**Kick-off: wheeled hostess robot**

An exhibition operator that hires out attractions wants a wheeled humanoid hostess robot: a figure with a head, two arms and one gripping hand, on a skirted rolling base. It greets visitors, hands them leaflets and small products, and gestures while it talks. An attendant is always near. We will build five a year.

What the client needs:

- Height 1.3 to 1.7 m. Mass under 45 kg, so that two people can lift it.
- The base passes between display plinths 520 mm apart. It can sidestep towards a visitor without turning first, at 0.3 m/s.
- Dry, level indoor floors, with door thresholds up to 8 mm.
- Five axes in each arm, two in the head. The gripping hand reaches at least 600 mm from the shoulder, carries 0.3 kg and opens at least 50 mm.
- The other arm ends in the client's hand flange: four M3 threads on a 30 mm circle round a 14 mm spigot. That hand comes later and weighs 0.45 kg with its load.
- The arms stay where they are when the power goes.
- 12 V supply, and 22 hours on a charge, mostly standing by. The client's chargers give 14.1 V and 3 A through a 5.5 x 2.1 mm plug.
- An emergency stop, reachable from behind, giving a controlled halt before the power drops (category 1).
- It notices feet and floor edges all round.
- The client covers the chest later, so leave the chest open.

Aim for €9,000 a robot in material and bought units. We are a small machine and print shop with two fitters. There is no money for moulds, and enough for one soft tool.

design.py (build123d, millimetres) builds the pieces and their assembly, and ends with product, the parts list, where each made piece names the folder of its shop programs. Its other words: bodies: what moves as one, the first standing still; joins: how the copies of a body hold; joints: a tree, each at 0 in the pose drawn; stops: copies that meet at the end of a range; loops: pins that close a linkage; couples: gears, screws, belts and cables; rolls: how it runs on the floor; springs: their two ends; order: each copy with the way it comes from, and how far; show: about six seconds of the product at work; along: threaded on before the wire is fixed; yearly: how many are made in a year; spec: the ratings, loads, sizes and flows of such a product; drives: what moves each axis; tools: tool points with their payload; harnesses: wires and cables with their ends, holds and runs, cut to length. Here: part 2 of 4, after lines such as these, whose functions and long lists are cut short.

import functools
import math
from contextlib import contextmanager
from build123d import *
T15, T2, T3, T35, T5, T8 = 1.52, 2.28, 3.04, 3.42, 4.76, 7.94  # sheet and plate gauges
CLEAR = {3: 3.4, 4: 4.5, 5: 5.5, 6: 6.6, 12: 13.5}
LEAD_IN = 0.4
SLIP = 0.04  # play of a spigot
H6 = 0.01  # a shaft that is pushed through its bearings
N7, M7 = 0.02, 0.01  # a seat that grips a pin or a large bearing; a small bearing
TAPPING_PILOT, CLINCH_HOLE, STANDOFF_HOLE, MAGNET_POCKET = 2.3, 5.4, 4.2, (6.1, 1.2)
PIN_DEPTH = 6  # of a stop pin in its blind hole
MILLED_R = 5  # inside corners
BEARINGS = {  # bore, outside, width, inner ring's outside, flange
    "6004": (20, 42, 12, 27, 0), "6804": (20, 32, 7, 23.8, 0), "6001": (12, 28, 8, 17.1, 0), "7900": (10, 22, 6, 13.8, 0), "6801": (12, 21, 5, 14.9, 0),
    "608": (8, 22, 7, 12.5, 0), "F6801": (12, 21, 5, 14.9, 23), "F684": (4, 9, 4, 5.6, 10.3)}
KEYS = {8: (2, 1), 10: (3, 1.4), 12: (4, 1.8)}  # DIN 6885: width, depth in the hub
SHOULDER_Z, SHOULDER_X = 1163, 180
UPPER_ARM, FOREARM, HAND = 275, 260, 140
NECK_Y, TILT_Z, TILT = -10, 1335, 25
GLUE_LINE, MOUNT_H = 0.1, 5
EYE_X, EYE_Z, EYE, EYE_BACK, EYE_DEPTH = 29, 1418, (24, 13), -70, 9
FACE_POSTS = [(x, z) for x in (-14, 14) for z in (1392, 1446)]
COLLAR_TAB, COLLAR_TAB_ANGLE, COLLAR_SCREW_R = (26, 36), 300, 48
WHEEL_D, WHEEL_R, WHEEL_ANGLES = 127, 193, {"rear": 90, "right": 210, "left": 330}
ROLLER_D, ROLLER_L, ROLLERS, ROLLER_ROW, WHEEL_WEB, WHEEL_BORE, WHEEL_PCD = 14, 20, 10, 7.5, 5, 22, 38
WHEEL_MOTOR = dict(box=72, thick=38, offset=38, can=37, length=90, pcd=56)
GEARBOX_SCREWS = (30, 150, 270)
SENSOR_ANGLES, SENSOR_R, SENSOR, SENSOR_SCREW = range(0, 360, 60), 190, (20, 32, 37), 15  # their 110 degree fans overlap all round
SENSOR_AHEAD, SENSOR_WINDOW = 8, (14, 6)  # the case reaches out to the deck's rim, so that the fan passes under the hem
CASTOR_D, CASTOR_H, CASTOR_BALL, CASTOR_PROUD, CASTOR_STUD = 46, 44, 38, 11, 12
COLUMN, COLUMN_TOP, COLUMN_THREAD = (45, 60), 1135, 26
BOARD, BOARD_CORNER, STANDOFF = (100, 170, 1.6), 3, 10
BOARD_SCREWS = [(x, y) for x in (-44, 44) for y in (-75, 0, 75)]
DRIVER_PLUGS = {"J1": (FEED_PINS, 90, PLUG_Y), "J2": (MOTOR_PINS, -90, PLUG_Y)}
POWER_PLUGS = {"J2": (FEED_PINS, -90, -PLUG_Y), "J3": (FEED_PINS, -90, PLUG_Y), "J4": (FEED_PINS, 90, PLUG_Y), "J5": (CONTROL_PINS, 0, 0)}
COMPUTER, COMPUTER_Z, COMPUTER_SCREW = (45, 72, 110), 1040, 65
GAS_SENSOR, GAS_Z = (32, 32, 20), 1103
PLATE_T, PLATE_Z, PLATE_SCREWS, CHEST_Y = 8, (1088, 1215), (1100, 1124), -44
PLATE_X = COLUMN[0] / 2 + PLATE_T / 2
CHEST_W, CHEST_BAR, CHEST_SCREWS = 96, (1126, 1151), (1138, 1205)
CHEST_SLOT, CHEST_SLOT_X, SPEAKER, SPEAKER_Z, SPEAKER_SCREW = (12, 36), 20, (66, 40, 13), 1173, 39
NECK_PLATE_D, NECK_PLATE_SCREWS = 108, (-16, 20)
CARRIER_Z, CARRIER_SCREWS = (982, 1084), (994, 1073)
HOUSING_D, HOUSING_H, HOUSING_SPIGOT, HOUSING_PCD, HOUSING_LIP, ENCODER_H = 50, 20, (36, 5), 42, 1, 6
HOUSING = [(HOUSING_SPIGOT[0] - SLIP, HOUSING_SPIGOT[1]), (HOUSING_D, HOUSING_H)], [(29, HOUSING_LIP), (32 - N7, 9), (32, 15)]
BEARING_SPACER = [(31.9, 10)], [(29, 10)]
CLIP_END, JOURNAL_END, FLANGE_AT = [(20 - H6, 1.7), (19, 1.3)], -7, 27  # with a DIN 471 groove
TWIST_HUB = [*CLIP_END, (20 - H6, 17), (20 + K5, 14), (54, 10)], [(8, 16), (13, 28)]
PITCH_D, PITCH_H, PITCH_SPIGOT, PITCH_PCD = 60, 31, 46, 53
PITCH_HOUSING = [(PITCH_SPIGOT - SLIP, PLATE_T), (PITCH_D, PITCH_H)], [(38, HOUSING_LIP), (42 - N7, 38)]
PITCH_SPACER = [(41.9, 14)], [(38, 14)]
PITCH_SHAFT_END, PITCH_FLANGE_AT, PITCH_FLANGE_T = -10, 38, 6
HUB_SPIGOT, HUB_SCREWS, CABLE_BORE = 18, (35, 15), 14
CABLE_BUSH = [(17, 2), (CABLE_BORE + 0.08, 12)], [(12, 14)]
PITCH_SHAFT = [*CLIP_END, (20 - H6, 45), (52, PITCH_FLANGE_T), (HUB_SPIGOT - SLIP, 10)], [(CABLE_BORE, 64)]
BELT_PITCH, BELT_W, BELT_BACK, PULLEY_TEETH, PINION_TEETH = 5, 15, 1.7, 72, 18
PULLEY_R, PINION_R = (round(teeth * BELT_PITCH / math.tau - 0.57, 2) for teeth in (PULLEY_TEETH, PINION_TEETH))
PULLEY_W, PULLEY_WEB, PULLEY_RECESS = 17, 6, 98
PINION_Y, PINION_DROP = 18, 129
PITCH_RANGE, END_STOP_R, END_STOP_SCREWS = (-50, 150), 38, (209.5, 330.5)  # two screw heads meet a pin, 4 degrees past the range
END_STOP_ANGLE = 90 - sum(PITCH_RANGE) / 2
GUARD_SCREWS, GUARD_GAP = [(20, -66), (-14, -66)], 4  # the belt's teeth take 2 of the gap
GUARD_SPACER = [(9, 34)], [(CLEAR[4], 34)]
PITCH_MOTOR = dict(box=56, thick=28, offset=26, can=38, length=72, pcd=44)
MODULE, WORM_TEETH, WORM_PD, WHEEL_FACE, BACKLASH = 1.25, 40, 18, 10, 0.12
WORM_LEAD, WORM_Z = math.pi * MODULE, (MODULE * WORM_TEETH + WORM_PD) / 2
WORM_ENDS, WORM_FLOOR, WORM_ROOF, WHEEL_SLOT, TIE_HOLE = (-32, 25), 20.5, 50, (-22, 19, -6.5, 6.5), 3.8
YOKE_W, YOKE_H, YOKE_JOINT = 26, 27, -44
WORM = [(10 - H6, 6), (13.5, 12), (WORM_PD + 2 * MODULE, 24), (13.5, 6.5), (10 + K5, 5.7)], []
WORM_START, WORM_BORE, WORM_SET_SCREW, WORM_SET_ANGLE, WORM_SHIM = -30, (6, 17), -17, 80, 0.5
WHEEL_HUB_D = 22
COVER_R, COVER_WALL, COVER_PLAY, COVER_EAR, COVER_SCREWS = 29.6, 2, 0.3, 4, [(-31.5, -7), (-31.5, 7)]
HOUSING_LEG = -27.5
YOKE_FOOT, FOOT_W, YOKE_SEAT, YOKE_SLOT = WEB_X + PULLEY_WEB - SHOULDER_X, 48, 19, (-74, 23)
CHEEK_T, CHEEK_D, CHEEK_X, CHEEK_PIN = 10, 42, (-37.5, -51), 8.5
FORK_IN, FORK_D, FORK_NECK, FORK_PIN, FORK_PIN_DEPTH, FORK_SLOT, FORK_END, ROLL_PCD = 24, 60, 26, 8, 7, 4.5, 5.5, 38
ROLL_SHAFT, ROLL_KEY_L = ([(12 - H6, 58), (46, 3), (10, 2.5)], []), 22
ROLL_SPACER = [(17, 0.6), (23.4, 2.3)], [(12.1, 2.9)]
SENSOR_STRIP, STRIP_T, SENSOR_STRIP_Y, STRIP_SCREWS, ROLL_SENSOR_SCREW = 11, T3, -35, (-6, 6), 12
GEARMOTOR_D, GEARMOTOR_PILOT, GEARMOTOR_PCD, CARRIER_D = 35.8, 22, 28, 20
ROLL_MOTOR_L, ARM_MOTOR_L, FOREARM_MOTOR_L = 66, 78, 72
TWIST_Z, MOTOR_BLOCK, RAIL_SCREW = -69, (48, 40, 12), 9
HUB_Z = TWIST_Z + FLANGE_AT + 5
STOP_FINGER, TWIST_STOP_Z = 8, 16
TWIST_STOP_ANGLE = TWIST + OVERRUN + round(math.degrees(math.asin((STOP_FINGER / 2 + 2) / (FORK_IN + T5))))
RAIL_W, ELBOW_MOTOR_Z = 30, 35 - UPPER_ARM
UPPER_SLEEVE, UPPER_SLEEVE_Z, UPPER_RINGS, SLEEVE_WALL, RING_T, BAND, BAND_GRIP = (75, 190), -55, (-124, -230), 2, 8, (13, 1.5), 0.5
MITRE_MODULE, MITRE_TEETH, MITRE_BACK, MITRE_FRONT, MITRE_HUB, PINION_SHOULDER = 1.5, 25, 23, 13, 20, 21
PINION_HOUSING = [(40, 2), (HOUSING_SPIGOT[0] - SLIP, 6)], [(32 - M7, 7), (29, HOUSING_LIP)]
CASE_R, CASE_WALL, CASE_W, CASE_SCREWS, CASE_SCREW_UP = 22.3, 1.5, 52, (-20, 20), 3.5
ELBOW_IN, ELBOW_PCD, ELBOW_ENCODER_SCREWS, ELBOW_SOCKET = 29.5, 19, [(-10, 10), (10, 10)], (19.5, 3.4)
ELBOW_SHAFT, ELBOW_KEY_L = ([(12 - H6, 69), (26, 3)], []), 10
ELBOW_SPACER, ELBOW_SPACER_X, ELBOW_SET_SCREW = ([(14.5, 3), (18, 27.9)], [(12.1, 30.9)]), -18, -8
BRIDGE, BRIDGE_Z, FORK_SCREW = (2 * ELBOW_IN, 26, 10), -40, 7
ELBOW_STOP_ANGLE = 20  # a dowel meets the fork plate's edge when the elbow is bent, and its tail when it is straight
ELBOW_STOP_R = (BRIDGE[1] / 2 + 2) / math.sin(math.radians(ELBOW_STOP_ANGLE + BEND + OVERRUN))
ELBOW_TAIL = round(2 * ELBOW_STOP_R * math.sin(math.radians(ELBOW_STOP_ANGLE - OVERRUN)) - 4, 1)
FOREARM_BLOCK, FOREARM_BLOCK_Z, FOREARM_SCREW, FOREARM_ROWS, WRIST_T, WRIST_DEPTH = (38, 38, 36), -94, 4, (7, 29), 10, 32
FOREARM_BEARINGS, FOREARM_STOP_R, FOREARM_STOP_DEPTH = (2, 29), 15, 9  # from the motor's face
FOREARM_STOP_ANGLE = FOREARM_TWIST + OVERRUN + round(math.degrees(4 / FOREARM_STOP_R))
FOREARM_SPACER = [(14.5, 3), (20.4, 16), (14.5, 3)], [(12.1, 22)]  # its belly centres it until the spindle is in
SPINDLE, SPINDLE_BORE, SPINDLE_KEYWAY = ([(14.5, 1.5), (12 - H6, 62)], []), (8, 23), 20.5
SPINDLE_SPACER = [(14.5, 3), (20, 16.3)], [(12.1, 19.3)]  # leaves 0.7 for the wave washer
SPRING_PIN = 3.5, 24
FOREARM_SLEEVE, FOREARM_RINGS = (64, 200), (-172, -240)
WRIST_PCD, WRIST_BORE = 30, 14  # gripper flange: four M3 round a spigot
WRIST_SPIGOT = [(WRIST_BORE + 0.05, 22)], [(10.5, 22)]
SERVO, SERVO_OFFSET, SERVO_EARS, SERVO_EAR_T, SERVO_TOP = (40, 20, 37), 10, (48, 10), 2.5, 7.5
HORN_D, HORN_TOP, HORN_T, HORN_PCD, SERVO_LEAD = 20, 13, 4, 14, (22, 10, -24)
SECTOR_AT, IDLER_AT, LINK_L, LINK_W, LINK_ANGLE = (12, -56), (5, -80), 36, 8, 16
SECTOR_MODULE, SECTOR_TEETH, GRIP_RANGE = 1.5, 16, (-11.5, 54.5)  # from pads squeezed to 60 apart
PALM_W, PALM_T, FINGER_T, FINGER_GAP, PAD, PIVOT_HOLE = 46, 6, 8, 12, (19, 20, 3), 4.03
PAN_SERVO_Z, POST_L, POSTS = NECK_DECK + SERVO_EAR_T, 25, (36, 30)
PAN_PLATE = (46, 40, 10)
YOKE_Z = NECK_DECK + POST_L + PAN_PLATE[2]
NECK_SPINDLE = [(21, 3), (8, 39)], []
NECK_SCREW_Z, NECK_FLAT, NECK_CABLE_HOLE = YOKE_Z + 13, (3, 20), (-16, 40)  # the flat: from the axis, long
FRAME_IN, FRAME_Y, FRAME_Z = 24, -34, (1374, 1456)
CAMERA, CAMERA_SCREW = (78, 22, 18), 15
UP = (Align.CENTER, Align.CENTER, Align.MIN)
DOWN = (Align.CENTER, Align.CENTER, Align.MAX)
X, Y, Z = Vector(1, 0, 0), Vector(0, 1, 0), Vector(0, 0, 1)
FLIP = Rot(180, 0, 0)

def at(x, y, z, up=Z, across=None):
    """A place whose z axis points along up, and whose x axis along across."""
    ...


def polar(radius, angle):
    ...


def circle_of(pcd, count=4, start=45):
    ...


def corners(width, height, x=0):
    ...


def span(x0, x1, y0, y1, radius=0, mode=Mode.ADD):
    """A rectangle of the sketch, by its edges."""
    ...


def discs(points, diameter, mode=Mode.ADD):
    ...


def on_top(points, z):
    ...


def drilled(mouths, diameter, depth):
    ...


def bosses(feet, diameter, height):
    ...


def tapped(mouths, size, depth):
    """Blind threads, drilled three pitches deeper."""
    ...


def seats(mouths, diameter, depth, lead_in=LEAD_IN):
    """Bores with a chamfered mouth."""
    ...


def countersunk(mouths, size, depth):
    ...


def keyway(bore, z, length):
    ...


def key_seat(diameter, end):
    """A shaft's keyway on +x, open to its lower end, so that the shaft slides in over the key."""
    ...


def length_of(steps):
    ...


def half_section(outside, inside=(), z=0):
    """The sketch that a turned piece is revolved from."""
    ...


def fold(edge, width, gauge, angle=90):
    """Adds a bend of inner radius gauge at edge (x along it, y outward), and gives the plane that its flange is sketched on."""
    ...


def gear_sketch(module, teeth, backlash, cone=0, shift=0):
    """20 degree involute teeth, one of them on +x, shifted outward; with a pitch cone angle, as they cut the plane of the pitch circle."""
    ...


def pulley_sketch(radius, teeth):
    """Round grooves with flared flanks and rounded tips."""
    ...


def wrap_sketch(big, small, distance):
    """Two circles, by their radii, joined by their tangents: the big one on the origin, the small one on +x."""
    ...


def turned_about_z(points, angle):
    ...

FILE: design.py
# ======== Shoulder frame

def make_motor_carrier():
    """Slides in the column's slot to tension the belt."""
    (bottom, top), motor_z = CARRIER_Z, SHOULDER_Z - PINION_DROP
    with BuildPart() as carrier:
        with BuildSketch() as outline:
            span(-COLUMN[1] / 2, PINION_Y + 4, bottom, top)
            discs([(PINION_Y, motor_z)], PITCH_MOTOR["box"] + 2)
            fillet([v for v in outline.vertices() if v.X < PINION_Y + 5], 4)
            discs([(0, z) for z in CARRIER_SCREWS], CLEAR[6], Mode.SUBTRACT)
        extrude(amount=T8)
        with Locations((PINION_Y, motor_z)):
            drilled(on_top([polar(PITCH_MOTOR["pcd"] / 2, a - 90) for a in GEARBOX_SCREWS], T8), 5, T8)
    return carrier.part


def make_shoulder_plate():
    """Centred on the pitch axis."""
    bottom, top, bar_bottom, bar_top, speaker = (z - SHOULDER_Z for z in (*PLATE_Z, *CHEST_BAR, SPEAKER_Z))
    pin = polar(END_STOP_R, END_STOP_ANGLE)
    with BuildPart() as plate:
        with BuildSketch() as outline:
            span(-COLUMN[1] / 2, COLUMN[1] / 2, bottom, top)
            span(CHEST_Y, 0, bar_bottom, bar_top)
            span(CHEST_Y, 0, 2 * speaker - bar_top, top)
            span(0, pin[0] + 11, pin[1] - 12, pin[1] + 12)
            fillet([v for v in outline.vertices() if v.X > CHEST_Y + 1 and v.Y < top - 1], MILLED_R)
        extrude(amount=PLATE_T)
        drilled(on_top([(0, z - SHOULDER_Z) for z in PLATE_SCREWS], PLATE_T), CLEAR[6], PLATE_T)
        seats([Pos(0, 0, PLATE_T), FLIP], PITCH_SPIGOT, PLATE_T)
        drilled(on_top(circle_of(PITCH_PCD) + GUARD_SCREWS, PLATE_T), 4, PLATE_T)
        drilled(on_top([pin], PLATE_T), 12 - N7, PLATE_T)
        tapped([at(CHEST_Y, z - SHOULDER_Z, PLATE_T / 2, -X) for z in CHEST_SCREWS], 4, 9)
        tapped([at(y, top, PLATE_T / 2, Y) for y in NECK_PLATE_SCREWS], 4, 9)
    return plate.part


def make_chest_plate():
    with BuildPart() as plate:
        with BuildSketch():
            span(-CHEST_W / 2, CHEST_W / 2, CHEST_BAR[0], PLATE_Z[1], 5)
            with Locations(*[(s * CHEST_SLOT_X, SPEAKER_Z) for s in (-1, 1)]):
                RectangleRounded(*CHEST_SLOT, 3, mode=Mode.SUBTRACT)
            discs([(0, CHEST_SCREWS[0])], 8, Mode.SUBTRACT)
        extrude(amount=T5)
        drilled(on_top([(s * PLATE_X, z) for s in (-1, 1) for z in CHEST_SCREWS], T5), CLEAR[4], T5)
        drilled(on_top([(s * SPEAKER_SCREW, SPEAKER_Z) for s in (-1, 1)], T5), 3, T5)
    return plate.part


def make_chest_bar():
    with BuildPart() as bar:
        with BuildSketch():
            span(-CHEST_W / 2, CHEST_W / 2, *CHEST_BAR, 5)
            discs([(0, CHEST_SCREWS[0])], 8, Mode.SUBTRACT)
        extrude(amount=T8)
        drilled(on_top([(s * PLATE_X, CHEST_SCREWS[0]) for s in (-1, 1)], T8), CLEAR[4], T8)
    return bar.part


def servo_window(play=0.6):
    with Locations((SERVO_OFFSET, 0)):
        RectangleRounded(SERVO[0] + play, SERVO[1] + play, 1, mode=Mode.SUBTRACT)


SERVO_HOLES = corners(*SERVO_EARS, SERVO_OFFSET)


def make_neck_plate():
    """Ties the shoulder plates and carries the neck; centred on the pan axis."""
    with BuildPart() as plate:
        with BuildSketch():
            Circle(NECK_PLATE_D / 2)
            with Locations(Rot(0, 0, 90)):
                servo_window()
        extrude(amount=T5)
        seats(on_top([NECK_CABLE_HOLE], T5), 15, T5, 1)
        drilled(on_top([(s * PLATE_X, y - NECK_Y) for s in (-1, 1) for y in NECK_PLATE_SCREWS], T5), CLEAR[4], T5)
        drilled(on_top(circle_of(2 * COLLAR_SCREW_R, 3, 90), T5), CLEAR[3], T5)
        drilled(on_top(turned_about_z(SERVO_HOLES, 90), T5), 3, T5)
        drilled(on_top(corners(*POSTS), T5), 4, T5)
    return plate.part


# ======== Bearing cartridges and shoulder pitch

TWIST_STOPS = [Rot(0, 0, s * TWIST_STOP_ANGLE) * at(0, -HOUSING_D / 2, TWIST_STOP_Z, -Y) for s in (-1, 1)]


def make_bearing_housing():
    """Its two side holes take the twist's stop pins."""
    with BuildPart() as housing:
        revolve(half_section(*HOUSING, -HOUSING_SPIGOT[1]), Axis.Z)
        drilled(on_top(circle_of(HOUSING_PCD), HOUSING_H), CLEAR[4], HOUSING_H)
        drilled(TWIST_STOPS, 4 - N7, PIN_DEPTH)
    return housing.part


def bush(sizes):
    with BuildPart() as ring:
        revolve(half_section(*sizes), Axis.Z)
    return ring.part


def make_bearing_spacer():
    return bush(BEARING_SPACER)


def make_pitch_housing():
    with BuildPart() as housing:
        revolve(half_section(*PITCH_HOUSING, -PLATE_T), Axis.Z)
        drilled(on_top(circle_of(PITCH_PCD), PITCH_H), CLEAR[4], PITCH_H)
    return housing.part


def make_pitch_spacer():
    return bush(PITCH_SPACER)


def make_pitch_shaft():
    """Hollow for the arm's wires."""
    with BuildPart() as shaft:
        revolve(half_section(*PITCH_SHAFT, PITCH_SHAFT_END), Axis.Z)
        countersunk([p * FLIP for p in on_top(corners(*HUB_SCREWS), PITCH_FLANGE_AT)], 5, PITCH_FLANGE_T)
    return shaft.part


def make_cable_bush():
    """Lines the pitch shaft's mouth, where the wires turn in"""
    return bush(CABLE_BUSH)


def make_pitch_pulley():
    """For an HTD 5M belt. Its web is closed, which keeps fingers from the stop pin behind it."""
    with BuildPart() as pulley:
        extrude(pulley_sketch(PULLEY_R, PULLEY_TEETH), amount=PULLEY_W, dir=Z)
        seats([Pos(0, 0, PULLEY_W)], PULLEY_RECESS, PULLEY_W - PULLEY_WEB)
        seats([FLIP], HUB_SPIGOT, PULLEY_WEB)
        drilled(on_top(corners(*HUB_SCREWS), PULLEY_WEB), CLEAR[5], PULLEY_WEB)
        drilled(on_top([polar(END_STOP_R, a) for a in END_STOP_SCREWS], PULLEY_WEB), 5, PULLEY_WEB)
    return pulley.part


def make_belt_guard():
    """Fills the belt's loop between the pulleys, so that no finger gets in where it runs on; centred on the pitch axis."""
    with BuildPart() as guard:
        with BuildSketch() as outline:
            add(wrap_sketch(PULLEY_R - GUARD_GAP, PINION_R - GUARD_GAP, math.hypot(PINION_Y, PINION_DROP)),
                rotation=math.degrees(math.atan2(-PINION_DROP, PINION_Y)))
            discs([(0, 0)], 2 * PULLEY_R + 4, Mode.SUBTRACT)
            discs([(PINION_Y, -PINION_DROP)], 38, Mode.SUBTRACT)  # round the pinion's flanges
            fillet(outline.vertices(), 0.5)
            discs(GUARD_SCREWS, CLEAR[4], Mode.SUBTRACT)
        extrude(amount=BELT_W)
    return guard.part


def make_guard_spacer():
    return bush(GUARD_SPACER)


# ======== Shoulder roll: sketched with x outward and y up

def cheek_holes(side):
    """Two dowels set the piece to the cheeks and carry the torque; the screws between them clamp."""
    drilled([side * Pos(0, y) for y in (-CHEEK_PIN, CHEEK_PIN)], 5 - N7, YOKE_W)
    drilled([side], 4, YOKE_W)


def make_yoke_neck():
    """Sketched from above. Its foot lies across the pulley's web, under the roll motor; the wires leave by the slot."""
    side, foot = at(0, -YOKE_W / 2, YOKE_H / 2, -Y, X), at(YOKE_FOOT, 0, YOKE_H / 2, -X, Y)
    with BuildPart() as neck:
        with BuildSketch() as outline:
            span(YOKE_FOOT, YOKE_JOINT, -YOKE_W / 2, YOKE_W / 2)
            span(YOKE_FOOT, YOKE_FOOT + 8.5, -FOOT_W / 2, FOOT_W / 2)
            fillet([v for v in outline.vertices() if v.X < YOKE_JOINT - 1 and abs(v.Y) < 20], MILLED_R)
        extrude(amount=YOKE_H)
        with BuildSketch(Plane(side * Pos(YOKE_SLOT[0], 0))):
            SlotOverall(YOKE_SLOT[1], CABLE_BORE + 1)
        extrude(amount=-YOKE_W, mode=Mode.SUBTRACT)
        seats([foot], HUB_SPIGOT, YOKE_SEAT)
        with Locations(foot * Pos(0, 0, -YOKE_SEAT)):  # the drill's point
            Cone(0, HUB_SPIGOT / 2 - 0.25, 0.3 * (HUB_SPIGOT - 0.5), align=DOWN, mode=Mode.SUBTRACT)
        drilled([foot * Pos(*p) for p in corners(*HUB_SCREWS)], 5, 14)
        cheek_holes(side * Pos(CHEEK_X[1], 0))
    return neck.part


def make_worm_housing():
    """Bored through for the worm, its bearings and the motor's pilot; the wheel reaches in by a slot in the floor."""
    motor, cap = WORM_ENDS
    with BuildPart() as housing:
        with BuildSketch() as outline:
            Polygon((YOKE_JOINT + 0.2, -YOKE_H / 2), (HOUSING_LEG, -YOKE_H / 2), (HOUSING_LEG, WORM_FLOOR), (cap, WORM_FLOOR), (cap, WORM_ROOF),
                    (motor, WORM_ROOF), (motor, YOKE_H / 2 - 1), (YOKE_JOINT + 0.2, YOKE_H / 2 - 1), align=None)
            fillet(outline.vertices().group_by(Axis.Y)[-1], 3)
            fillet(outline.vertices().sort_by_distance((motor, YOKE_H / 2))[0], MILLED_R)
            fillet(outline.vertices().sort_by_distance((HOUSING_LEG, WORM_FLOOR))[0], 16)
        extrude(amount=YOKE_W)
        cap_face = at(cap, WORM_Z, YOKE_W / 2, X, Z)
        seats([cap_face, at(motor, WORM_Z, YOKE_W / 2, -X, Z)], GEARMOTOR_PILOT - M7, cap - motor)
        drilled([cap_face * Pos(*p) for p in circle_of(GEARMOTOR_PCD)], TIE_HOLE, cap - motor)
        with BuildSketch(Plane(at(0, WORM_FLOOR, YOKE_W / 2, -Y, X))):
            span(*WHEEL_SLOT, MILLED_R)
        extrude(amount=6, both=True, mode=Mode.SUBTRACT)
        drilled([at(x, WORM_ROOF, YOKE_W / 2, Y) for x in STRIP_SCREWS], 3, 6)
        tapped([at(x, -YOKE_H / 2, YOKE_W / 2 + z, -Y) for x, z in COVER_SCREWS], 3, 7)
        cheek_holes(Pos(CHEEK_X[0], 0, YOKE_W))
    return housing.part


def make_worm_cap():
    """Keeps the grease in and takes the worm's thrust through the shim; its four screws run through the housing into the motor."""
    with BuildPart() as cap:
        with BuildSketch():
            RectangleRounded(27, 27, 3.5)
            discs(circle_of(GEARMOTOR_PCD), CLEAR[3], Mode.SUBTRACT)
        extrude(amount=T2)
    return cap.part


def make_wheel_cover():
    """Closes the worm wheel in with its grease, and cradles its hub on the axis until the shaft is in"""
    leg, top, foot, width = HOUSING_LEG + COVER_PLAY, WORM_FLOOR - COVER_PLAY, -YOKE_H / 2, YOKE_W - 2 * COVER_PLAY
    with BuildPart() as cover:
        with BuildSketch() as outline:
            Circle(COVER_R)
            span(-COVER_R - 1, COVER_R + 1, 0, COVER_R + 1, mode=Mode.SUBTRACT)
            span(-COVER_R - 1, leg, foot, 1, mode=Mode.SUBTRACT)
            span(leg, 0, foot, 0)
            span(leg, COVER_R, 0, top)
            fillet(outline.vertices().sort_by_distance((leg, top))[0], 16)
            span(COVER_SCREWS[0][0] - 4.5, 0, foot - COVER_EAR, foot)
            SlotCenterPoint((0, top), (0, 0), WHEEL_HUB_D + 2 * LEAD_IN, mode=Mode.SUBTRACT)
        extrude(amount=width / 2, both=True)
        with BuildSketch():
            Circle(COVER_R - COVER_WALL)
            span(-COVER_R, 0, foot + COVER_WALL, COVER_R)
            span(0, COVER_R - COVER_WALL, 0, COVER_R)
        extrude(amount=WHEEL_SLOT[3], both=True, mode=Mode.SUBTRACT)
        drilled([at(x, foot, z, Y) for x, z in COVER_SCREWS], CLEAR[3], COVER_EAR)
    return cover.part


def make_roll_spacer():
    """Lies in a cheek's recess, between the bearing's inner ring and the fork plate"""
    ((boss, step), (outside, _)), [(bore, length)] = ROLL_SPACER
    return make_ring(bore, (boss, 0, step), (outside, step, length))


def make_yoke_cheek():
    with BuildPart() as cheek:
        with BuildSketch():
            add(wrap_sketch(CHEEK_D / 2, YOKE_H / 2, 60), rotation=180)
            span(CHEEK_X[1] - 8, CHEEK_D, -CHEEK_D, CHEEK_D, mode=Mode.INTERSECT)
        extrude(amount=CHEEK_T)
        seats([Pos(0, 0, CHEEK_T)], 28 - N7, 8)
        drilled([Pos(0, 0, CHEEK_T)], 24, CHEEK_T)
        countersunk([Pos(x, 0) * FLIP for x in CHEEK_X], 4, CHEEK_T)
        seats([Pos(x, s * CHEEK_PIN) * FLIP for x in CHEEK_X for s in (-1, 1)], 5, CHEEK_T)
    return cheek.part


ROLL_KEY_END = ROLL_KEY_L / 2 - FORK_IN - T5


def make_roll_shaft():
    """Keyed to the worm wheel; its flange drives the front fork plate. Not magnetic, as its nose holds the sensor's magnet."""
    outside, _ = ROLL_SHAFT
    with BuildPart() as shaft:
        revolve(half_section(outside, z=-outside[0][1]), Axis.Z)
        drilled(on_top(circle_of(ROLL_PCD, 6, 0), outside[1][1]), CLEAR[3], outside[1][1])
        drilled([Pos(0, 0, length_of(outside[1:]))], *MAGNET_POCKET)
        key_seat(12, ROLL_KEY_END)
    return shaft.part


FORK_PINS = [(s * FORK_PIN, HUB_Z) for s in (-1, 1)]


def make_shoulder_fork_plate():
    """Two dowels take the roll torque into the twist hub; the second has a slot, so that their distance may scatter."""
    with BuildPart() as plate:
        with BuildSketch() as outline:
            Circle(FORK_D / 2)
            span(-FORK_NECK / 2, FORK_NECK / 2, HUB_Z - FORK_END, 0)
            fillet([v for v in outline.vertices() if v.Y < -1], 3)
            with Locations(FORK_PINS[1]):
                SlotOverall(FORK_SLOT, 4, mode=Mode.SUBTRACT)
        extrude(amount=T5)
        seats([Pos(0, 0, T5)], 12, T5)
        drilled(on_top(circle_of(ROLL_PCD, 6, 0), T5), 3, T5)
        drilled(on_top(FORK_PINS[:1], T5), 4, T5)
        drilled([Pos(0, HUB_Z, T5)], CLEAR[5], T5)
    return plate.part


def make_twist_stop():
    """Sits on the front fork plate's dowels; its finger meets the two pins in the bearing housing"""
    with BuildPart() as stop:
        with BuildSketch() as outline:
            span(-FORK_NECK / 2, FORK_NECK / 2, HUB_Z - FORK_END, HUB_Z + FORK_END)
            span(-STOP_FINGER / 2, STOP_FINGER / 2, TWIST_Z + TWIST_STOP_Z - 4, HUB_Z)
            fillet(outline.vertices(), 2)
            discs(FORK_PINS, 4.3, Mode.SUBTRACT)
            discs([(0, HUB_Z)], CLEAR[5], Mode.SUBTRACT)
        extrude(amount=T3)
    return stop.part


STRIP_EDGE = -SENSOR_STRIP_Y - STRIP_T


def make_sensor_bracket():
    """Not magnetic; holds the roll sensor 2 mm before the magnet, which turns in its hole."""
    with BuildPart() as bracket:
        with BuildSketch():
            RectangleRounded(24, 12, 3)
            span(-SENSOR_STRIP / 2, SENSOR_STRIP / 2, 0, STRIP_EDGE)
            discs([(x, 0) for x in STRIP_SCREWS], CLEAR[3], Mode.SUBTRACT)
        extrude(amount=STRIP_T)
        leg, axis = fold(Pos(0, STRIP_EDGE), SENSOR_STRIP, STRIP_T), WORM_ROOF - STRIP_T
        with BuildSketch(leg) as outline:
            span(-SENSOR_STRIP / 2, SENSOR_STRIP / 2, 0, axis + 17)
            fillet(outline.vertices().group_by(Axis.Y)[-1], 3)
            discs([(0, axis)], 14.5)
            discs([(0, axis)], 8, Mode.SUBTRACT)
        extrude(amount=STRIP_T)
        drilled([leg.location * Pos(0, axis + s * ROLL_SENSOR_SCREW, STRIP_T) for s in (-1, 1)], 3, STRIP_T)
    return bracket.part


# ======== Upper arm

def make_twist_hub():
    """The fork plates are dowelled and screwed to its flats, and the twist motor's key drives its bore."""
    with BuildPart() as hub:
        revolve(half_section(*TWIST_HUB, JOURNAL_END), Axis.Z)
        Box(100, 2 * FORK_IN, 100, mode=Mode.INTERSECT)
        keyway(8, JOURNAL_END, TWIST_HUB[1][0][1])
        flats = [at(0, s * FORK_IN, HUB_Z - TWIST_Z, Y * s, X) for s in (-1, 1)]
        tapped(flats, 5, 12.5)
        seats([flat * Pos(x, 0) for flat in flats for x, _ in FORK_PINS], 4 - N7, FORK_PIN_DEPTH)
        drilled(on_top(circle_of(HOUSING_PCD), FLANGE_AT + 10), 7.5, 10)  # the housing's screws go in through these
    return hub.part


def rail_holes(size, screw, thread, depth, rows=None):
    width, _, thick = size
    return [at(s * width / 2, y, z, X * s) for s in (-1, 1) for y in (-screw, screw) for z in rows or [thick / 2]], thread, depth


def make_motor_block():
    """Carries a gearmotor between the rails, and at the elbow the gear case"""
    width, depth, thick = MOTOR_BLOCK
    with BuildPart() as block:
        with BuildSketch():
            RectangleRounded(width, depth, 2)
        extrude(amount=thick)
        seats([Pos(0, 0, thick)], HOUSING_SPIGOT[0], thick - 4)
        drilled([Pos(0, 0, 4)], GEARMOTOR_PILOT, 4)
        drilled(on_top(circle_of(GEARMOTOR_PCD), 4), CLEAR[3], 4)
        drilled(on_top(circle_of(HOUSING_PCD), thick), 4, thick)
        drilled(*rail_holes(MOTOR_BLOCK, RAIL_SCREW, 4, 10))
        tapped([at(x, depth / 2, thick - CASE_SCREW_UP, Y) for x in CASE_SCREWS], 3, 5)
    return block.part


RAIL_LEVELS = TWIST_Z - MOTOR_BLOCK[2] / 2, ELBOW_MOTOR_Z - MOTOR_BLOCK[2] / 2
ELBOW_STOPS = [(x, y - UPPER_ARM) for x, y in (polar(ELBOW_STOP_R, 90 + s * ELBOW_STOP_ANGLE) for s in (1, -1))]


def make_arm_rail():
    """One side of the upper arm's frame, with an elbow bearing in its end; of its two holes for the stop pin, the front one is used."""
    with BuildPart() as rail:
        with BuildSketch():
            span(-RAIL_W / 2, RAIL_W / 2, -UPPER_ARM, TWIST_Z)
            discs([(0, -UPPER_ARM)], RAIL_W)
            for top, bottom in ((RAIL_LEVELS[0], UPPER_RINGS[0]), UPPER_RINGS):
                span(-7, 7, bottom + 10, top - 10, 5, Mode.SUBTRACT)
        extrude(amount=T5)
        drilled([Pos(0, -UPPER_ARM, T5)], 21 - M7, T5)
        drilled(on_top(ELBOW_STOPS, T5), 4 - N7, T5)
        countersunk(on_top([(s * RAIL_SCREW, z) for s in (-1, 1) for z in RAIL_LEVELS], T5), 4, T5)
        drilled(on_top([(0, z) for z in UPPER_RINGS] + [(x, y - UPPER_ARM) for x, y in ELBOW_ENCODER_SCREWS], T5), 3, T5)
    return rail.part


# ======== Elbow and forearm

def make_pinion_housing():
    """Its bearing carries the mitre pinion close behind the teeth, and sets its mounting distance"""
    return bush(PINION_HOUSING)


def make_elbow_gear_case():
    """Slides up over the rails' ends to the motor block: keeps the grease on the mitres, and fingers and wires out of them"""
    width, depth, thick = MOTOR_BLOCK
    top, inner = ELBOW_MOTOR_Z + UPPER_ARM - thick, CASE_R - CASE_WALL
    with BuildPart() as case:
        for radius, half, mode in ((CASE_R, CASE_W / 2, Mode.ADD), (inner, width / 2 + COVER_PLAY, Mode.SUBTRACT), (RAIL_W / 2 + COVER_PLAY, CASE_W, Mode.SUBTRACT)):
            with BuildSketch(Plane.YZ):
                Circle(radius)
                span(-radius, radius, 0, top)
            extrude(amount=half, both=True, mode=mode)
        with BuildSketch(Plane(at(0, depth / 2, top, Y, -X))):  # two ears
            for x in CASE_SCREWS:
                span(x - 4, x + 4, -3, CASE_SCREW_UP + 4, 2)
                discs([(x, CASE_SCREW_UP)], CLEAR[3], Mode.SUBTRACT)
        extrude(amount=CASE_R - depth / 2)
        drilled([at(ELBOW_SET_SCREW, CASE_R, 0, Y)], 5, 2 * CASE_WALL)  # for the set screw and the grease gun
        with Locations(at(ELBOW_SOCKET[1] - width / 2, CASE_R, 0, Y, X)):  # for the encoder's plug
            Box(5, 7, 2 * CASE_WALL, align=DOWN, mode=Mode.SUBTRACT)
    return case.part


ELBOW_KEY_AT = (MITRE_FRONT + MITRE_BACK) / 2
ELBOW_KEY_END = ELBOW_KEY_AT + ELBOW_KEY_L / 2 - ELBOW_IN - T5


def make_elbow_shaft():
    """Keyed to the mitre gear; its flange drives the fork."""
    outside, _ = ELBOW_SHAFT
    with BuildPart() as shaft:
        revolve(half_section(outside, z=-outside[0][1]), Axis.Z)
        drilled(on_top(circle_of(ELBOW_PCD), outside[1][1]), CLEAR[3], outside[1][1])
        key_seat(12, ELBOW_KEY_END)
    return shaft.part


def make_elbow_spacer():
    """Keeps the gear against its bearing; its set screw locates the shaft, and with it the fork"""
    with BuildPart() as spacer:
        revolve(half_section(*ELBOW_SPACER), Axis.Z)
        drilled([at(10, 0, ELBOW_SET_SCREW - ELBOW_SPACER_X, X)], 4, 10)
    return spacer.part


def make_elbow_fork_plate():
    with BuildPart() as plate:
        with BuildSketch() as outline:
            span(-BRIDGE[1] / 2, BRIDGE[1] / 2, BRIDGE_Z - 1.5, 0)
            fillet(outline.vertices().group_by(Axis.Y)[0], 3)
            Circle(BRIDGE[1] / 2)
            SlotCenterPoint((0, 0), (0, ELBOW_STOP_R), ELBOW_TAIL)
            fillet([v for v in outline.vertices() if 1 < v.Y < BRIDGE[1] / 2], 2)
        extrude(amount=T5)
        seats([Pos(0, 0, T5)], 12, T5)
        drilled(on_top(circle_of(ELBOW_PCD), T5), 3, T5)
        countersunk(on_top([(s * FORK_SCREW, BRIDGE_Z + BRIDGE[2] / 2) for s in (-1, 1)], T5), 4, T5)
    return plate.part


def make_elbow_bridge():
    """Closes the elbow fork; a spring pin, which bears drilled holes, holds the forearm's spindle in it."""
    width, depth, thick = BRIDGE
    with BuildPart() as bridge:
        with BuildSketch():
            RectangleRounded(width, depth, 1)
        extrude(amount=thick)
        seats([Pos(0, 0, thick)], 12, thick)
        drilled([at(0, depth / 2, thick / 2, Y)], SPRING_PIN[0], depth)
        drilled([Pos(FOREARM_STOP_R, 0, thick)], 4 - N7, thick)
        tapped(*rail_holes(BRIDGE, FORK_SCREW, 4, 9))
    return bridge.part


SPINDLE_Z = FOREARM_BLOCK_Z + FOREARM_BEARINGS[0] - SPINDLE[0][0][1]


def make_forearm_spindle():
    """The forearm hangs on its head, and the motor's key drives its bore"""
    with BuildPart() as spindle:
        revolve(half_section(*SPINDLE), Axis.Z)
        seats([FLIP], *SPINDLE_BORE)
        keyway(8, 0, SPINDLE_KEYWAY)
        drilled([at(7, 0, SPINDLE_KEYWAY, X)], 3.2, 5)  # the keyway's run-out
        drilled([at(0, 7, BRIDGE_Z + BRIDGE[2] / 2 - SPINDLE_Z, Y)], SPRING_PIN[0], 14)
    return spindle.part


def make_spindle_spacer():
    return bush(SPINDLE_SPACER)


def make_forearm_spacer():
    return bush(FOREARM_SPACER)


FOREARM_STOPS = [polar(FOREARM_STOP_R, s * FOREARM_STOP_ANGLE) for s in (-1, 1)]


def make_forearm_block():
    """Holds two bearings and the spacer between them, which the motor's pilot shuts in"""
    width, depth, thick = FOREARM_BLOCK
    with BuildPart() as block:
        with BuildSketch():
            RectangleRounded(width, depth, 8)
        extrude(amount=thick)
        seats([Pos(0, 0, thick)], GEARMOTOR_PILOT, 2.2)
        drilled([Pos(0, 0, thick)], 21 - M7, FOREARM_BEARINGS[1] + 5)
        drilled([Pos(0, 0, thick)], 18, thick)
        drilled(on_top(circle_of(GEARMOTOR_PCD), thick), TIE_HOLE, thick)
        drilled([p * FLIP for p in on_top(FOREARM_STOPS, 0)], 4 - N7, FOREARM_STOP_DEPTH)
        tapped(*rail_holes(FOREARM_BLOCK, FOREARM_SCREW, 3, 5.8, FOREARM_ROWS))
    return block.part


FOREARM_LEVELS = *(FOREARM_BLOCK_Z + z for z in FOREARM_ROWS), WRIST_T / 2 - FOREARM


def make_forearm_rail():
    with BuildPart() as rail:
        with BuildSketch():
            span(-RAIL_W / 2, RAIL_W / 2, -FOREARM, FOREARM_BLOCK_Z + FOREARM_BLOCK[2], 2)
            span(-8, 8, FOREARM_RINGS[1] + 10, FOREARM_RINGS[0] - 10, 5, Mode.SUBTRACT)
        extrude(amount=T3)
        countersunk(on_top([(s * FOREARM_SCREW, z) for s in (-1, 1) for z in FOREARM_LEVELS], T3), 3, T3)
        drilled(on_top([(0, z) for z in FOREARM_RINGS], T3), 3, T3)
    return rail.part


def make_wrist_block():
    size = FOREARM_BLOCK[0], WRIST_DEPTH, WRIST_T
    with BuildPart() as block:
        with BuildSketch():
            RectangleRounded(*size[:2], 3)
        extrude(amount=WRIST_T)
        seats([Pos(0, 0, WRIST_T)], WRIST_BORE, WRIST_T)
        drilled(on_top(circle_of(WRIST_PCD), WRIST_T), 3, WRIST_T)
        tapped(*rail_holes(size, FOREARM_SCREW, 3, 5.8))
    return block.part


def make_wrist_spigot():
    return bush(WRIST_SPIGOT)


# ======== Gripper

LINK_Z = HORN_TOP
KNUCKLE = Vector(IDLER_AT) - Vector(SECTOR_AT)
FINGER_ROOT = Vector(SECTOR_AT) + Vector(polar(LINK_L, LINK_ANGLE - 90))
FINGER_TIP = Vector(round(FINGER_GAP / 2 + PAD[2] - FINGER_ROOT.X, 1), round(-HAND - FINGER_ROOT.Y))

PALM_PIVOTS = [(-SECTOR_AT[0], SECTOR_AT[1]), IDLER_AT, (-IDLER_AT[0], IDLER_AT[1])]
PALM_SCREWS = [p for p in circle_of(WRIST_PCD) if p[0] < 0 or p[1] > 0]  # the servo stands over the fourth


def make_gripper_palm():
    half = PALM_W / 2
    with BuildPart() as palm:
        with BuildSketch() as outline:
            Polygon((-half + 2, 0), (-half, -66), (-11, IDLER_AT[1] - 5), (11, IDLER_AT[1] - 5), (half + 2, -73), (half + 2, -18), (half - 2, 0), align=None)
            fillet([v for v in outline.vertices() if v.Y < -1], 5)
            with Locations(Pos(*SECTOR_AT) * Rot(0, 0, 90)):
                servo_window()
        extrude(amount=PALM_T)
        with BuildSketch(Plane.XZ):
            RectangleRounded(PALM_W - 2, WRIST_DEPTH, 6)
            Circle(WRIST_BORE / 2 + 0.2, mode=Mode.SUBTRACT)
            discs(PALM_SCREWS, CLEAR[3], Mode.SUBTRACT)
        extrude(amount=PALM_T)
        drilled([at(0, 0, 0, Y)], WRIST_BORE + 0.4, 14)
        bosses(on_top(PALM_PIVOTS, PALM_T), 8.5, LINK_Z - 0.2 - PALM_T)
        drilled(on_top(PALM_PIVOTS, LINK_Z), 4, 7)
        servo_screws = [Pos(*SECTOR_AT) * Pos(*p) for p in turned_about_z(SERVO_HOLES, 90)]
        bosses(servo_screws, 6, PALM_T + 2)
        drilled([screw * FLIP for screw in servo_screws], TAPPING_PILOT, PALM_T + 2)
    return palm.part


def sector(phase, holes, diameter):
    """A link with a gear on its pivot."""
    with BuildPart() as link:
        with BuildSketch():
            add(gear_sketch(SECTOR_MODULE, SECTOR_TEETH, 0.3), rotation=phase)
            add(wrap_sketch(LINK_W / 2 + 1, LINK_W / 2, LINK_L))
            discs([(LINK_L, 0)], PIVOT_HOLE, Mode.SUBTRACT)
            discs(holes, diameter, Mode.SUBTRACT)
        extrude(amount=T35)
    return link.part


def make_drive_sector():
    return sector(270 - LINK_ANGLE, circle_of(HORN_PCD), CLEAR[3])


def make_driven_sector():
    return sector(90 + LINK_ANGLE + 180 / SECTOR_TEETH, [(0, 0)], PIVOT_HOLE)


def make_gripper_link():
    with BuildPart() as link:
        with BuildSketch():
            with Locations((LINK_L / 2, 0)):
                SlotCenterToCenter(LINK_L, LINK_W)
            discs([(0, 0), (LINK_L, 0)], PIVOT_HOLE, Mode.SUBTRACT)
        extrude(amount=T35)
    return link.part


def make_finger():
    """Alike on both faces, so that it serves either side."""
    tip = FINGER_TIP
    with BuildPart() as finger:
        with BuildSketch() as outline:
            Polygon((KNUCKLE.X - 4, KNUCKLE.Y + 1), (tip.X, tip.Y + PAD[0] + 1), (tip.X, tip.Y), (tip.X + 3, tip.Y), (KNUCKLE.X + 4, KNUCKLE.Y - 10), (KNUCKLE.X + 4, KNUCKLE.Y), align=None)
            fillet(outline.vertices().group_by(Axis.Y)[0], 1)
            SlotCenterPoint(KNUCKLE / 2, KNUCKLE, 9)
            discs([(0, 0), KNUCKLE], 4, Mode.SUBTRACT)
        extrude(amount=FINGER_T / 2, both=True)
        with BuildSketch():  # the jaw is as wide as its pad
            add(outline.sketch)
            span(tip.X - 1, 0, tip.Y - 1, tip.Y + PAD[0] + 1, mode=Mode.INTERSECT)
        extrude(amount=PAD[1] / 2, both=True)
    return finger.part


def make_finger_pad():
    with BuildPart() as pad:
        with BuildSketch():
            RectangleRounded(*PAD[:2], 2)
        extrude(amount=PAD[2])
    return pad.part


# ======== Neck

def make_pan_bearing_plate():
    width, depth, thick = PAN_PLATE
    with BuildPart() as plate:
        with BuildSketch():
            RectangleRounded(width, depth, 5)
        extrude(amount=thick)
        seats([Pos(0, 0, thick)], 22 - M7, 7)
        drilled([Pos(0, 0, thick)], 18, thick)
        drilled(on_top(corners(*POSTS), thick), CLEAR[4], thick)
    return plate.part


def make_neck_spindle():
    outside, _ = NECK_SPINDLE
    with BuildPart() as spindle:
        revolve(half_section(outside), Axis.Z)
        drilled(on_top(circle_of(HORN_PCD), outside[0][1]), CLEAR[3], outside[0][1])
        drilled([at(5, 0, NECK_SCREW_Z - PAN_SERVO_Z - HORN_TOP, X)], 3, 10)
        with Locations((NECK_FLAT[0], 0, length_of(outside))):
            Box(8, 8, NECK_FLAT[1], align=(Align.MIN, Align.CENTER, Align.MAX), mode=Mode.SUBTRACT)
    return spindle.part


TILT_SERVO = at(FRAME_IN - HORN_TOP, 0, TILT_Z, X, -Z)
TILT_PIVOT = at(3 - FRAME_IN - T2, 0, TILT_Z, -X)
YOKE_FLOOR = TILT_Z - 42


def make_neck_yoke():
    """Stands on the pan bearing's inner ring; one wall holds the tilt servo, the other the head's pivot."""
    ears = FRAME_IN - HORN_TOP
    with BuildPart() as yoke:
        revolve(half_section([(12, 1), (18, YOKE_FLOOR - YOKE_Z - 4)], z=YOKE_Z), Axis.Z)
        with BuildSketch(Plane.XY.offset(YOKE_FLOOR)):
            span(1 - FRAME_IN, ears + PALM_T, -18, 14)
        extrude(amount=-7)
        with BuildSketch(Plane(TILT_SERVO)) as wall:
            span(-19, TILT_Z - YOKE_FLOOR, -18, 12)
            fillet(wall.vertices().group_by(Axis.X)[0], 5)
            span(SERVO_OFFSET - SERVO[0] / 2 - 0.5, SERVO_OFFSET + SERVO[0] / 2 + 0.5, -SERVO[1] / 2 - 0.5, 20, mode=Mode.SUBTRACT)
            discs(SERVO_HOLES, TAPPING_PILOT, Mode.SUBTRACT)
        extrude(amount=PALM_T)
        with BuildSketch(Plane.YZ.offset(1 - FRAME_IN)):
            Polygon((-14, YOKE_FLOOR), (14, YOKE_FLOOR), (6, TILT_Z), (-6, TILT_Z), align=None)
            discs([(0, TILT_Z)], 12)
            span(-8.5, 8.5, YOKE_FLOOR + 4, YOKE_FLOOR + 12, 3.5, Mode.SUBTRACT)  # lets the driver reach the servo's lower screws
        extrude(amount=4)
        bosses([TILT_PIVOT * FLIP], 5.6, 2)
        drilled([TILT_PIVOT], 4, 5)
        seats([Pos(0, 0, YOKE_Z) * FLIP], 8.3, 25)
        with Locations((NECK_FLAT[0], 0, YOKE_Z + 4)):  # a screw draws this flat onto the spindle's
            Box(2, 8, 22, align=(Align.MIN, Align.CENTER, Align.MIN))
        drilled([at(9, 0, NECK_SCREW_Z, X)], CLEAR[3], 18)
        drilled([at(9, 0, NECK_SCREW_Z, X)], 6.5, 1)
    return yoke.part


FRAME_PLACE = at(0, FRAME_Y, 0, Y, -X)


def make_head_frame():
    """A channel behind the face; one leg is screwed to the servo's horn, the other holds a bearing."""
    bottom, top = FRAME_Z
    half, middle, axis = FRAME_IN - T2, (bottom + top) / 2, NECK_Y - FRAME_Y - 2 * T2
    with BuildPart() as frame:
        with BuildSketch():
            span(-half, half, bottom, top)
            span(-8, 8, EYE_Z - 7, EYE_Z + 7, 3, Mode.SUBTRACT)
            discs(FACE_POSTS + [(s * CAMERA_SCREW, EYE_Z) for s in (-1, 1)], CLEAR[3], Mode.SUBTRACT)
        extrude(amount=T2)
        for s in (1, -1):
            leg, pivot = fold(Pos(-s * half, middle) * Rot(0, 0, 90 * s), top - bottom, T2), (s * (TILT_Z - middle), axis)
            with BuildSketch(leg) as outline:
                Polygon(*[(s * (z - middle), y) for z, y in ((bottom, 0), (top, 0), (top, 14), (bottom, axis + 12), (TILT_Z, axis + 12), (TILT_Z, axis - 12), (bottom, axis - 12))][::s], align=None)
                fillet([v for v in outline.vertices() if v.Y > 1 and abs(v.X - pivot[0]) > 1], 3)
                discs([pivot], 24)
            extrude(amount=T2)
            drilled([leg.location * Pos(*pivot, T2) * Pos(*p) for p in (circle_of(HORN_PCD) if s > 0 else [(0, 0)])], CLEAR[3] if s > 0 else 9 - M7, T2)
    return frame.part


# ======== Boards

def plug_place(turn, offset):
    """The middle of a Micro-Fit header's mouth, in the edge that turn faces: 0 the top, 90 the left, -90 the right."""
    return (Pos(-turn / 90 * BOARD[0] / 2, offset) if turn else Pos(offset, BOARD[1] / 2)) * Rot(0, 0, turn)


def bare_board(plugs):
    with BuildPart() as board:
        with BuildSketch():
            RectangleRounded(*BOARD[:2], BOARD_CORNER)
            discs(BOARD_SCREWS, 3.2, Mode.SUBTRACT)
            for pins, *place in plugs.values():  # pegs of the Molex 43045 headers
                discs([(plug_place(*place) * Pos(s * (0.75 * len(pins) - 3.65), -4.6)).position for s in (-1, 1)], 3, Mode.SUBTRACT)
        extrude(amount=BOARD[2])
    return board.part


def make_driver_board():
    return bare_board(DRIVER_PLUGS)


def make_power_board():
    return bare_board(POWER_PLUGS)



SCREW_KINDS = {"Cap": "ISO4762 M", "Button": "ISO7380 M", "Countersunk": "ISO10642 M", "Set": "ISO4026 M", "Tapping": "TAPPING "}
HEADS = {"Cap": {3: (5.5, 3, 2.5), 4: (7, 4, 3), 5: (8.5, 5, 4), 6: (10, 6, 5), 12: (18, 12, 10)},  # across, high, key
         "Button": {3: (5.7, 1.65, 2), 4: (7.6, 2.2, 2.5), 5: (9.5, 2.75, 3), 6: (10.5, 3.3, 4)},
         "Countersunk": {3: (6.72, 0, 2), 4: (8.96, 0, 2.5), 5: (11.2, 0, 3)}, "Set": {4: (4, 0, 2)}, "Tapping": {2.9: (5.5, 2.4, 2)}}


def hexagon(z, flats, height, mode=Mode.ADD):
    with BuildSketch(Plane.XY.offset(z)) as section:
        RegularPolygon(flats / 2, 6, major_radius=False)
    extrude(section.sketch, amount=height, mode=mode)


PLUGS = {"JST XH": (2.3, 2.5, 5.7, 5), "JST PH": (1.8, 2, 4.5, 4.5), "JST SH": (1, 1, 2.8, 2.5)}  # width at no pins, pitch, height, how far it goes in
sockets = {}


def socket(*mouths):
    """Shrouds at (kind of plug, place), with z out of the mouth and x along the pins."""
    for kind, mouth in mouths:
        base, pitch, height, depth = PLUGS[kind[:6]]
        width = base + pitch * int(kind[7:])
        with Locations(mouth):
            Box(width + 1.8, height + 1.8, depth + 2, align=DOWN)
            Box(width + 0.2, height + 0.2, depth, align=DOWN, mode=Mode.SUBTRACT)


def gearbox_socket(kind, thick, offset, hand=1, **_):
    return [(kind, at(-10, hand * (offset + 0.3 * thick + 6), -thick / 2, Y * hand, X))]


def can_socket(kind, length):
    return [(kind, at(0, GEARMOTOR_D / 2 + PLUGS[kind[:6]][2] / 2 + 0.2, 8 - length, Z, X))]


sockets["Wheel motor"], sockets["Pitch motor"] = gearbox_socket("JST XH 6", **WHEEL_MOTOR), gearbox_socket("JST XH 2", **PITCH_MOTOR)
sockets["Pitch motor, right hand"] = gearbox_socket("JST XH 2", hand=-1, **PITCH_MOTOR)
sockets["Roll motor"], sockets["Arm motor"] = can_socket("JST XH 2", ROLL_MOTOR_L), can_socket("JST XH 2", ARM_MOTOR_L)
sockets["Forearm motor"] = can_socket("JST PH 5", FOREARM_MOTOR_L)
sockets["Ring encoder"], sockets["Pitch encoder"] = ([("JST SH 3", at(0, d / 2 - 1.5, ENCODER_H / 2 - 0.5, Y, X))] for d in (HOUSING_D, PITCH_D))
sockets["Elbow encoder"] = [("JST SH 3", at(ELBOW_SOCKET[0], 0, ELBOW_SOCKET[1], X, Y))]
sockets["Roll encoder"] = [("JST SH 3", at(s * 5.5, 0, 3.5, X * s, Y)) for s in (-1, 1)]
sockets["Range sensor"] = [("JST PH 3", at(0, SENSOR_AHEAD - SENSOR[1] / 2 - 2, 8, -Y, X))]
sockets["Loudspeaker"] = [("JST PH 2", at(0, 13, SPEAKER[2] + 1, Z, X))]
sockets["Gas sensor"] = [("JST SH 4", at(0, GAS_SENSOR[1] / 2 + 1, 6, Y, X))]
sockets["Servo"] = [("JST PH 3", at(*SERVO_LEAD, Y, X))]
sockets["Camera"] = [("JST PH 4", FLIP)]
sockets["Computer"] = [("JST XH 4", at(-COMPUTER[2] / 2 - 1, 0, 30, -X, Y)),
                       *((kind, at(COMPUTER[2] / 2 + 1, 0, z, X, Y)) for kind, z in (("JST SH 4", 22), ("JST PH 2", 38), ("JST PH 4", 54)))]


def make_screw(kind, size, length):
    across, high, key = HEADS[kind][size]
    r, edge = size / 2, across / 2
    with BuildPart() as screw:
        with BuildSketch(Plane.XZ):
            with BuildLine():
                point = [(0.3, -length), (r, 0.8 * size - length)] if kind == "Tapping" else [(0.76 * r, -length), (r, 0.24 * r - length)]
                neck = [(r, r - edge), (edge, 0)] if kind == "Countersunk" else [(r, 0)] if kind == "Set" else [(r, 0), (edge, 0), (edge, high * (0.9 if kind == "Cap" else 0.2))]
                Polyline((0, high), (0, -length), *point, *neck)
                crown = RadiusArc(neck[-1], (edge * (0.9 if kind == "Cap" else 0.5), high), -edge) @ 1 if high else neck[-1]
                Line(crown, (0, high))
            make_face()
        revolve(axis=Axis.Z)
        hexagon(high, key, -0.45 * size, Mode.SUBTRACT)
    return screw.part


def make_shoulder_screw():
    with BuildPart() as screw:
        revolve(half_section([(3, 4), (4, 4.2), (7, 2)], z=-4), Axis.Z)
        hexagon(6.2, 2, -1.5, Mode.SUBTRACT)
    return screw.part


def make_nut(size, flats, height):
    with BuildPart() as nut:
        hexagon(0, flats, height)
        drilled([Pos(0, 0, height)], size, height)
    return nut.part


def make_ring(bore, *steps):
    """Washers, pins, inserts and the like, from steps of (diameter, from, to)."""
    with BuildPart() as ring:
        for diameter, z0, z1 in steps:
            bosses([Pos(0, 0, z0)], diameter, z1 - z0)
            if bore:
                drilled([Pos(0, 0, z1)], bore, z1 - z0)
    return ring.part


def make_bearing_ring(size, inner):
    bore, outside, width, shoulder, flange = BEARINGS[size]
    with BuildPart() as ring:
        add(make_ring(bore, (shoulder, 0, width)) if inner else make_ring(shoulder + 0.5, (outside, 0, width)))
        chamfer(ring.edges().filter_by(GeomType.CIRCLE).group_by(SortBy.RADIUS)[0 if inner else -1], 0.3)
        if flange and not inner:
            add(make_ring(shoulder + 0.5, (flange, 0, 1)))
    return ring.part


def make_circlip():
    with BuildPart() as clip:
        with BuildSketch():
            Circle(11.9)
            Circle(9.5, mode=Mode.SUBTRACT)
            span(0, 13, -1, 1, mode=Mode.SUBTRACT)
        extrude(amount=1.2)
    return clip.part


def make_slot_nut():
    """It lies below z = 0, the column's face."""
    with BuildPart() as nut:
        with BuildSketch(Plane.XZ):
            half = [(4.9, -0.6), (4.9, -3), (9.5, -3), (9.5, -7), (7, -9.5)]
            Polygon(*[(-x, y) for x, y in half], *half[::-1], align=None)
        extrude(amount=10, both=True)
        drilled([Pos(0, 0, 0)], 6, 10)
    return nut.part


def make_hex_post():
    with BuildPart() as post:
        hexagon(0, 7, POST_L)
        bosses([Pos(0, 0, -6)], 4, 6)
        drilled([Pos(0, 0, POST_L)], 4, 9)
    return post.part


def make_tie_mount():
    """Self-adhesive; the tie passes under its bridge along y."""
    with BuildPart() as mount:
        Box(12, 12, 1, align=UP)
        Box(7, 4, MOUNT_H, align=UP)
        with Locations((0, 0, 1)):
            Box(4, 4, MOUNT_H - 2.5, align=UP, mode=Mode.SUBTRACT)
    return mount.part


def make_omni_wheel():
    radius = WHEEL_D / 2
    axle, half = radius - ROLLER_D / 2, ROLLER_L / 2
    end = math.sqrt(radius ** 2 - half ** 2)
    with BuildPart() as roller:
        with BuildSketch():
            with BuildLine():
                Polyline((end, half), (axle + 1.5, half), (axle + 1.5, half + 2), (axle, half + 2), (axle, -half - 2), (axle + 1.5, -half - 2), (axle + 1.5, -half), (end, -half))
                ThreePointArc((end, -half), (radius, 0), (end, half))
            make_face()
        revolve(axis=Axis((axle, 0, 0), Y))
    with BuildPart() as wheel:
        Cylinder(34, 2 * ROLLER_ROW)
        for z, start in ((-ROLLER_ROW, 270), (ROLLER_ROW, 270 + 180 / ROLLERS)):
            with BuildSketch(Plane.XY.offset(z)):
                Circle(radius - 2.5)
                with PolarLocations(axle, ROLLERS, start):
                    Rectangle(ROLLER_D + 2, ROLLER_L + 1, mode=Mode.SUBTRACT)
                discs(circle_of(84, ROLLERS, start + 180 / ROLLERS), 9, Mode.SUBTRACT)
            extrude(amount=3, both=True)
            add([Pos(0, 0, z) * Rot(0, 0, start + 360 * k / ROLLERS) * roller.part for k in range(ROLLERS)])
        Cylinder(30, 4 * ROLLER_ROW, mode=Mode.SUBTRACT)
        Cylinder(31, WHEEL_WEB)
        seats([Pos(0, 0, -WHEEL_WEB / 2) * FLIP], WHEEL_BORE, WHEEL_WEB)
        drilled(on_top(circle_of(WHEEL_PCD), WHEEL_WEB / 2), CLEAR[4], WHEEL_WEB)
    return wheel.part


def make_ball_castor():
    with BuildPart() as castor:
        revolve(half_section([(CASTOR_D - 6, 3), (CASTOR_D, 18), (CASTOR_BALL - 2, CASTOR_H - CASTOR_PROUD - 21), (12, CASTOR_STUD)], z=CASTOR_PROUD - CASTOR_H), Axis.Z)
        with Locations((0, 0, CASTOR_BALL / 2 - CASTOR_H)):
            Sphere(CASTOR_BALL / 2)
    return castor.part


def make_worm_gearmotor(name, box, thick, offset, can, length, pcd, shaft, pilot=0):
    """The output is along z from the face z = 0; the motor lies along +x, with its socket beside the gearbox."""
    with BuildPart() as case:
        Cylinder(box / 2, thick, align=DOWN)
        worm = at(0, offset, -thick / 2, X)
        add(worm * make_ring(0, (0.6 * thick, -0.4 * box, box / 2 + 4)))
        add(worm * Pos(0, 0, box / 2 + 4) * bush(([(can - 2, 10), (can, length - 22), (can - 2, 9), (can / 3, 3)], [])))
        socket(*sockets[name])
        if pilot:
            Cylinder((pilot - SLIP) / 2, 1.5, align=UP)
        drilled([Pos(0, 0, 2)], shaft + 0.1, thick + 0.5)
        drilled(on_top([polar(pcd / 2, a) for a in GEARBOX_SCREWS], 0), CLEAR[5], thick)
    return case.part


def make_right_hand_gearmotor(*sizes):
    return mirror(make_worm_gearmotor(*sizes), Plane.XZ)


def make_motor_shaft(diameter, inside, out, key_from=None, end_thread=0, carrier=0):
    """With its DIN 6885 key, or else a flat, toward +x."""
    with BuildPart() as shaft:
        revolve(half_section([(diameter - 2 * H6, inside + out)], z=-inside), Axis.Z)
        if carrier:
            bosses([Pos(0, 0, -inside)], carrier, 4)
        if end_thread:
            drilled([Pos(0, 0, out)], end_thread, 14)
        if key_from is None:
            with Locations((diameter / 2 - 0.5, 0, 6)):
                Box(1, diameter, out, align=(Align.MIN, Align.CENTER, Align.MIN), mode=Mode.SUBTRACT)
        else:
            width, depth = KEYS[diameter]
            with Locations((diameter / 2 - 1, 0, key_from)):
                Box(depth + 0.85, width - 0.02, out - key_from - 1, align=(Align.MIN, Align.CENTER, Align.MIN))
    return shaft.part


def make_planetary_gearmotor(name, length, shaft):
    with BuildPart() as case:
        revolve(half_section([(GEARMOTOR_D - 2, 5), (GEARMOTOR_D, length - 35), (GEARMOTOR_D - 2, 2), (GEARMOTOR_D, 28), (GEARMOTOR_PILOT - SLIP, 2)], z=-length), Axis.Z)
        drilled([Pos(0, 0, 2)], 17, 2)
        drilled([Pos(0, 0, 0)], shaft + 0.1, 8)
        drilled([Pos(0, 0, -7.9)], CARRIER_D + 1, 4.2)
        drilled(on_top(circle_of(GEARMOTOR_PCD), 0), 3, 8)
        socket(*sockets[name])
    return case.part


def make_servo():
    length, width, height = SERVO
    with BuildPart() as case:
        with BuildSketch(Plane((SERVO_OFFSET, 0, SERVO_TOP))):
            RectangleRounded(length, width, 1.5)
        extrude(amount=-height)
        with BuildSketch(Plane((SERVO_OFFSET, 0, 0))):
            RectangleRounded(SERVO_EARS[0] + 6, width - 2, 1.5)
            discs(corners(*SERVO_EARS), CLEAR[3], Mode.SUBTRACT)
        extrude(amount=-SERVO_EAR_T)
        drilled([Pos(0, 0, SERVO_TOP)], 6.1, 10.1)
        socket(*sockets["Servo"])
    return case.part


def make_servo_horn():
    with BuildPart() as horn:
        revolve(half_section([(6, HORN_TOP - HORN_T - SERVO_TOP + 10), (HORN_D, HORN_T)], z=SERVO_TOP - 10), Axis.Z)
        drilled(on_top(circle_of(HORN_PCD), HORN_TOP), 3, HORN_T)
    return horn.part


def make_motor_pulley():
    with BuildPart() as pulley:
        extrude(pulley_sketch(PINION_R, PINION_TEETH), amount=PULLEY_W, dir=Z)
        bosses([Pos(0, 0, -1), Pos(0, 0, PULLEY_W)], 32, 1)
        bosses([Pos(0, 0, PULLEY_W + 1)], 20, 7)
        drilled([Pos(0, 0, PULLEY_W + 8)], 10, PULLEY_W + 9)
        keyway(10, -1, PULLEY_W + 9)
        drilled([at(-10, 0, PULLEY_W + 4.5, -X)], 4, 10)
    return pulley.part


def make_belt():
    distance = math.hypot(PINION_Y, PINION_DROP)
    with BuildPart() as belt:
        extrude(wrap_sketch(PULLEY_R + BELT_BACK, PINION_R + BELT_BACK, distance), amount=BELT_W / 2, both=True)
        extrude(wrap_sketch(PULLEY_R, PINION_R, distance), amount=BELT_W, both=True, mode=Mode.SUBTRACT)
    return belt.part


WORM_ROOT = WORM_PD - 2.5 * MODULE
WORM_GAP = round(WORM_LEAD / 2 + BACKLASH - 2.5 * MODULE * math.tan(math.radians(20)), 2)  # the groove's width at its root
WORM_THREAD = WORM_START + length_of(WORM[0][:2]), WORM_START + length_of(WORM[0][:3])


def make_worm():
    """One start, right-handed; its groove passes +x at z = 0"""
    root, tip = WORM_ROOT / 2, WORM_PD / 2 + MODULE + 0.2
    flare = (tip - root) * math.tan(math.radians(20))
    with BuildPart() as turn:
        with BuildSketch(Plane.XZ):
            Polygon((root, -WORM_GAP / 2), (tip, -WORM_GAP / 2 - flare), (tip, WORM_GAP / 2 + flare), (root, WORM_GAP / 2), align=None)
        sweep(path=Edge.make_helix(WORM_LEAD, WORM_LEAD, WORM_PD / 2), is_frenet=True)
    with BuildPart() as worm:
        revolve(half_section(*WORM, WORM_START).rotate(Axis.Z, 45), Axis.Z)
        for k in range(math.floor(WORM_THREAD[0] / WORM_LEAD - 0.5), math.ceil(WORM_THREAD[1] / WORM_LEAD + 0.5)):
            add(Pos(0, 0, k * WORM_LEAD) * turn.part, clean=False, mode=Mode.SUBTRACT)
        seats([Pos(0, 0, WORM_START) * FLIP], *WORM_BORE)
        drilled([Rot(0, 0, WORM_SET_ANGLE) * at(7, 0, WORM_SET_SCREW, X)], 4, 7)
    return worm.part
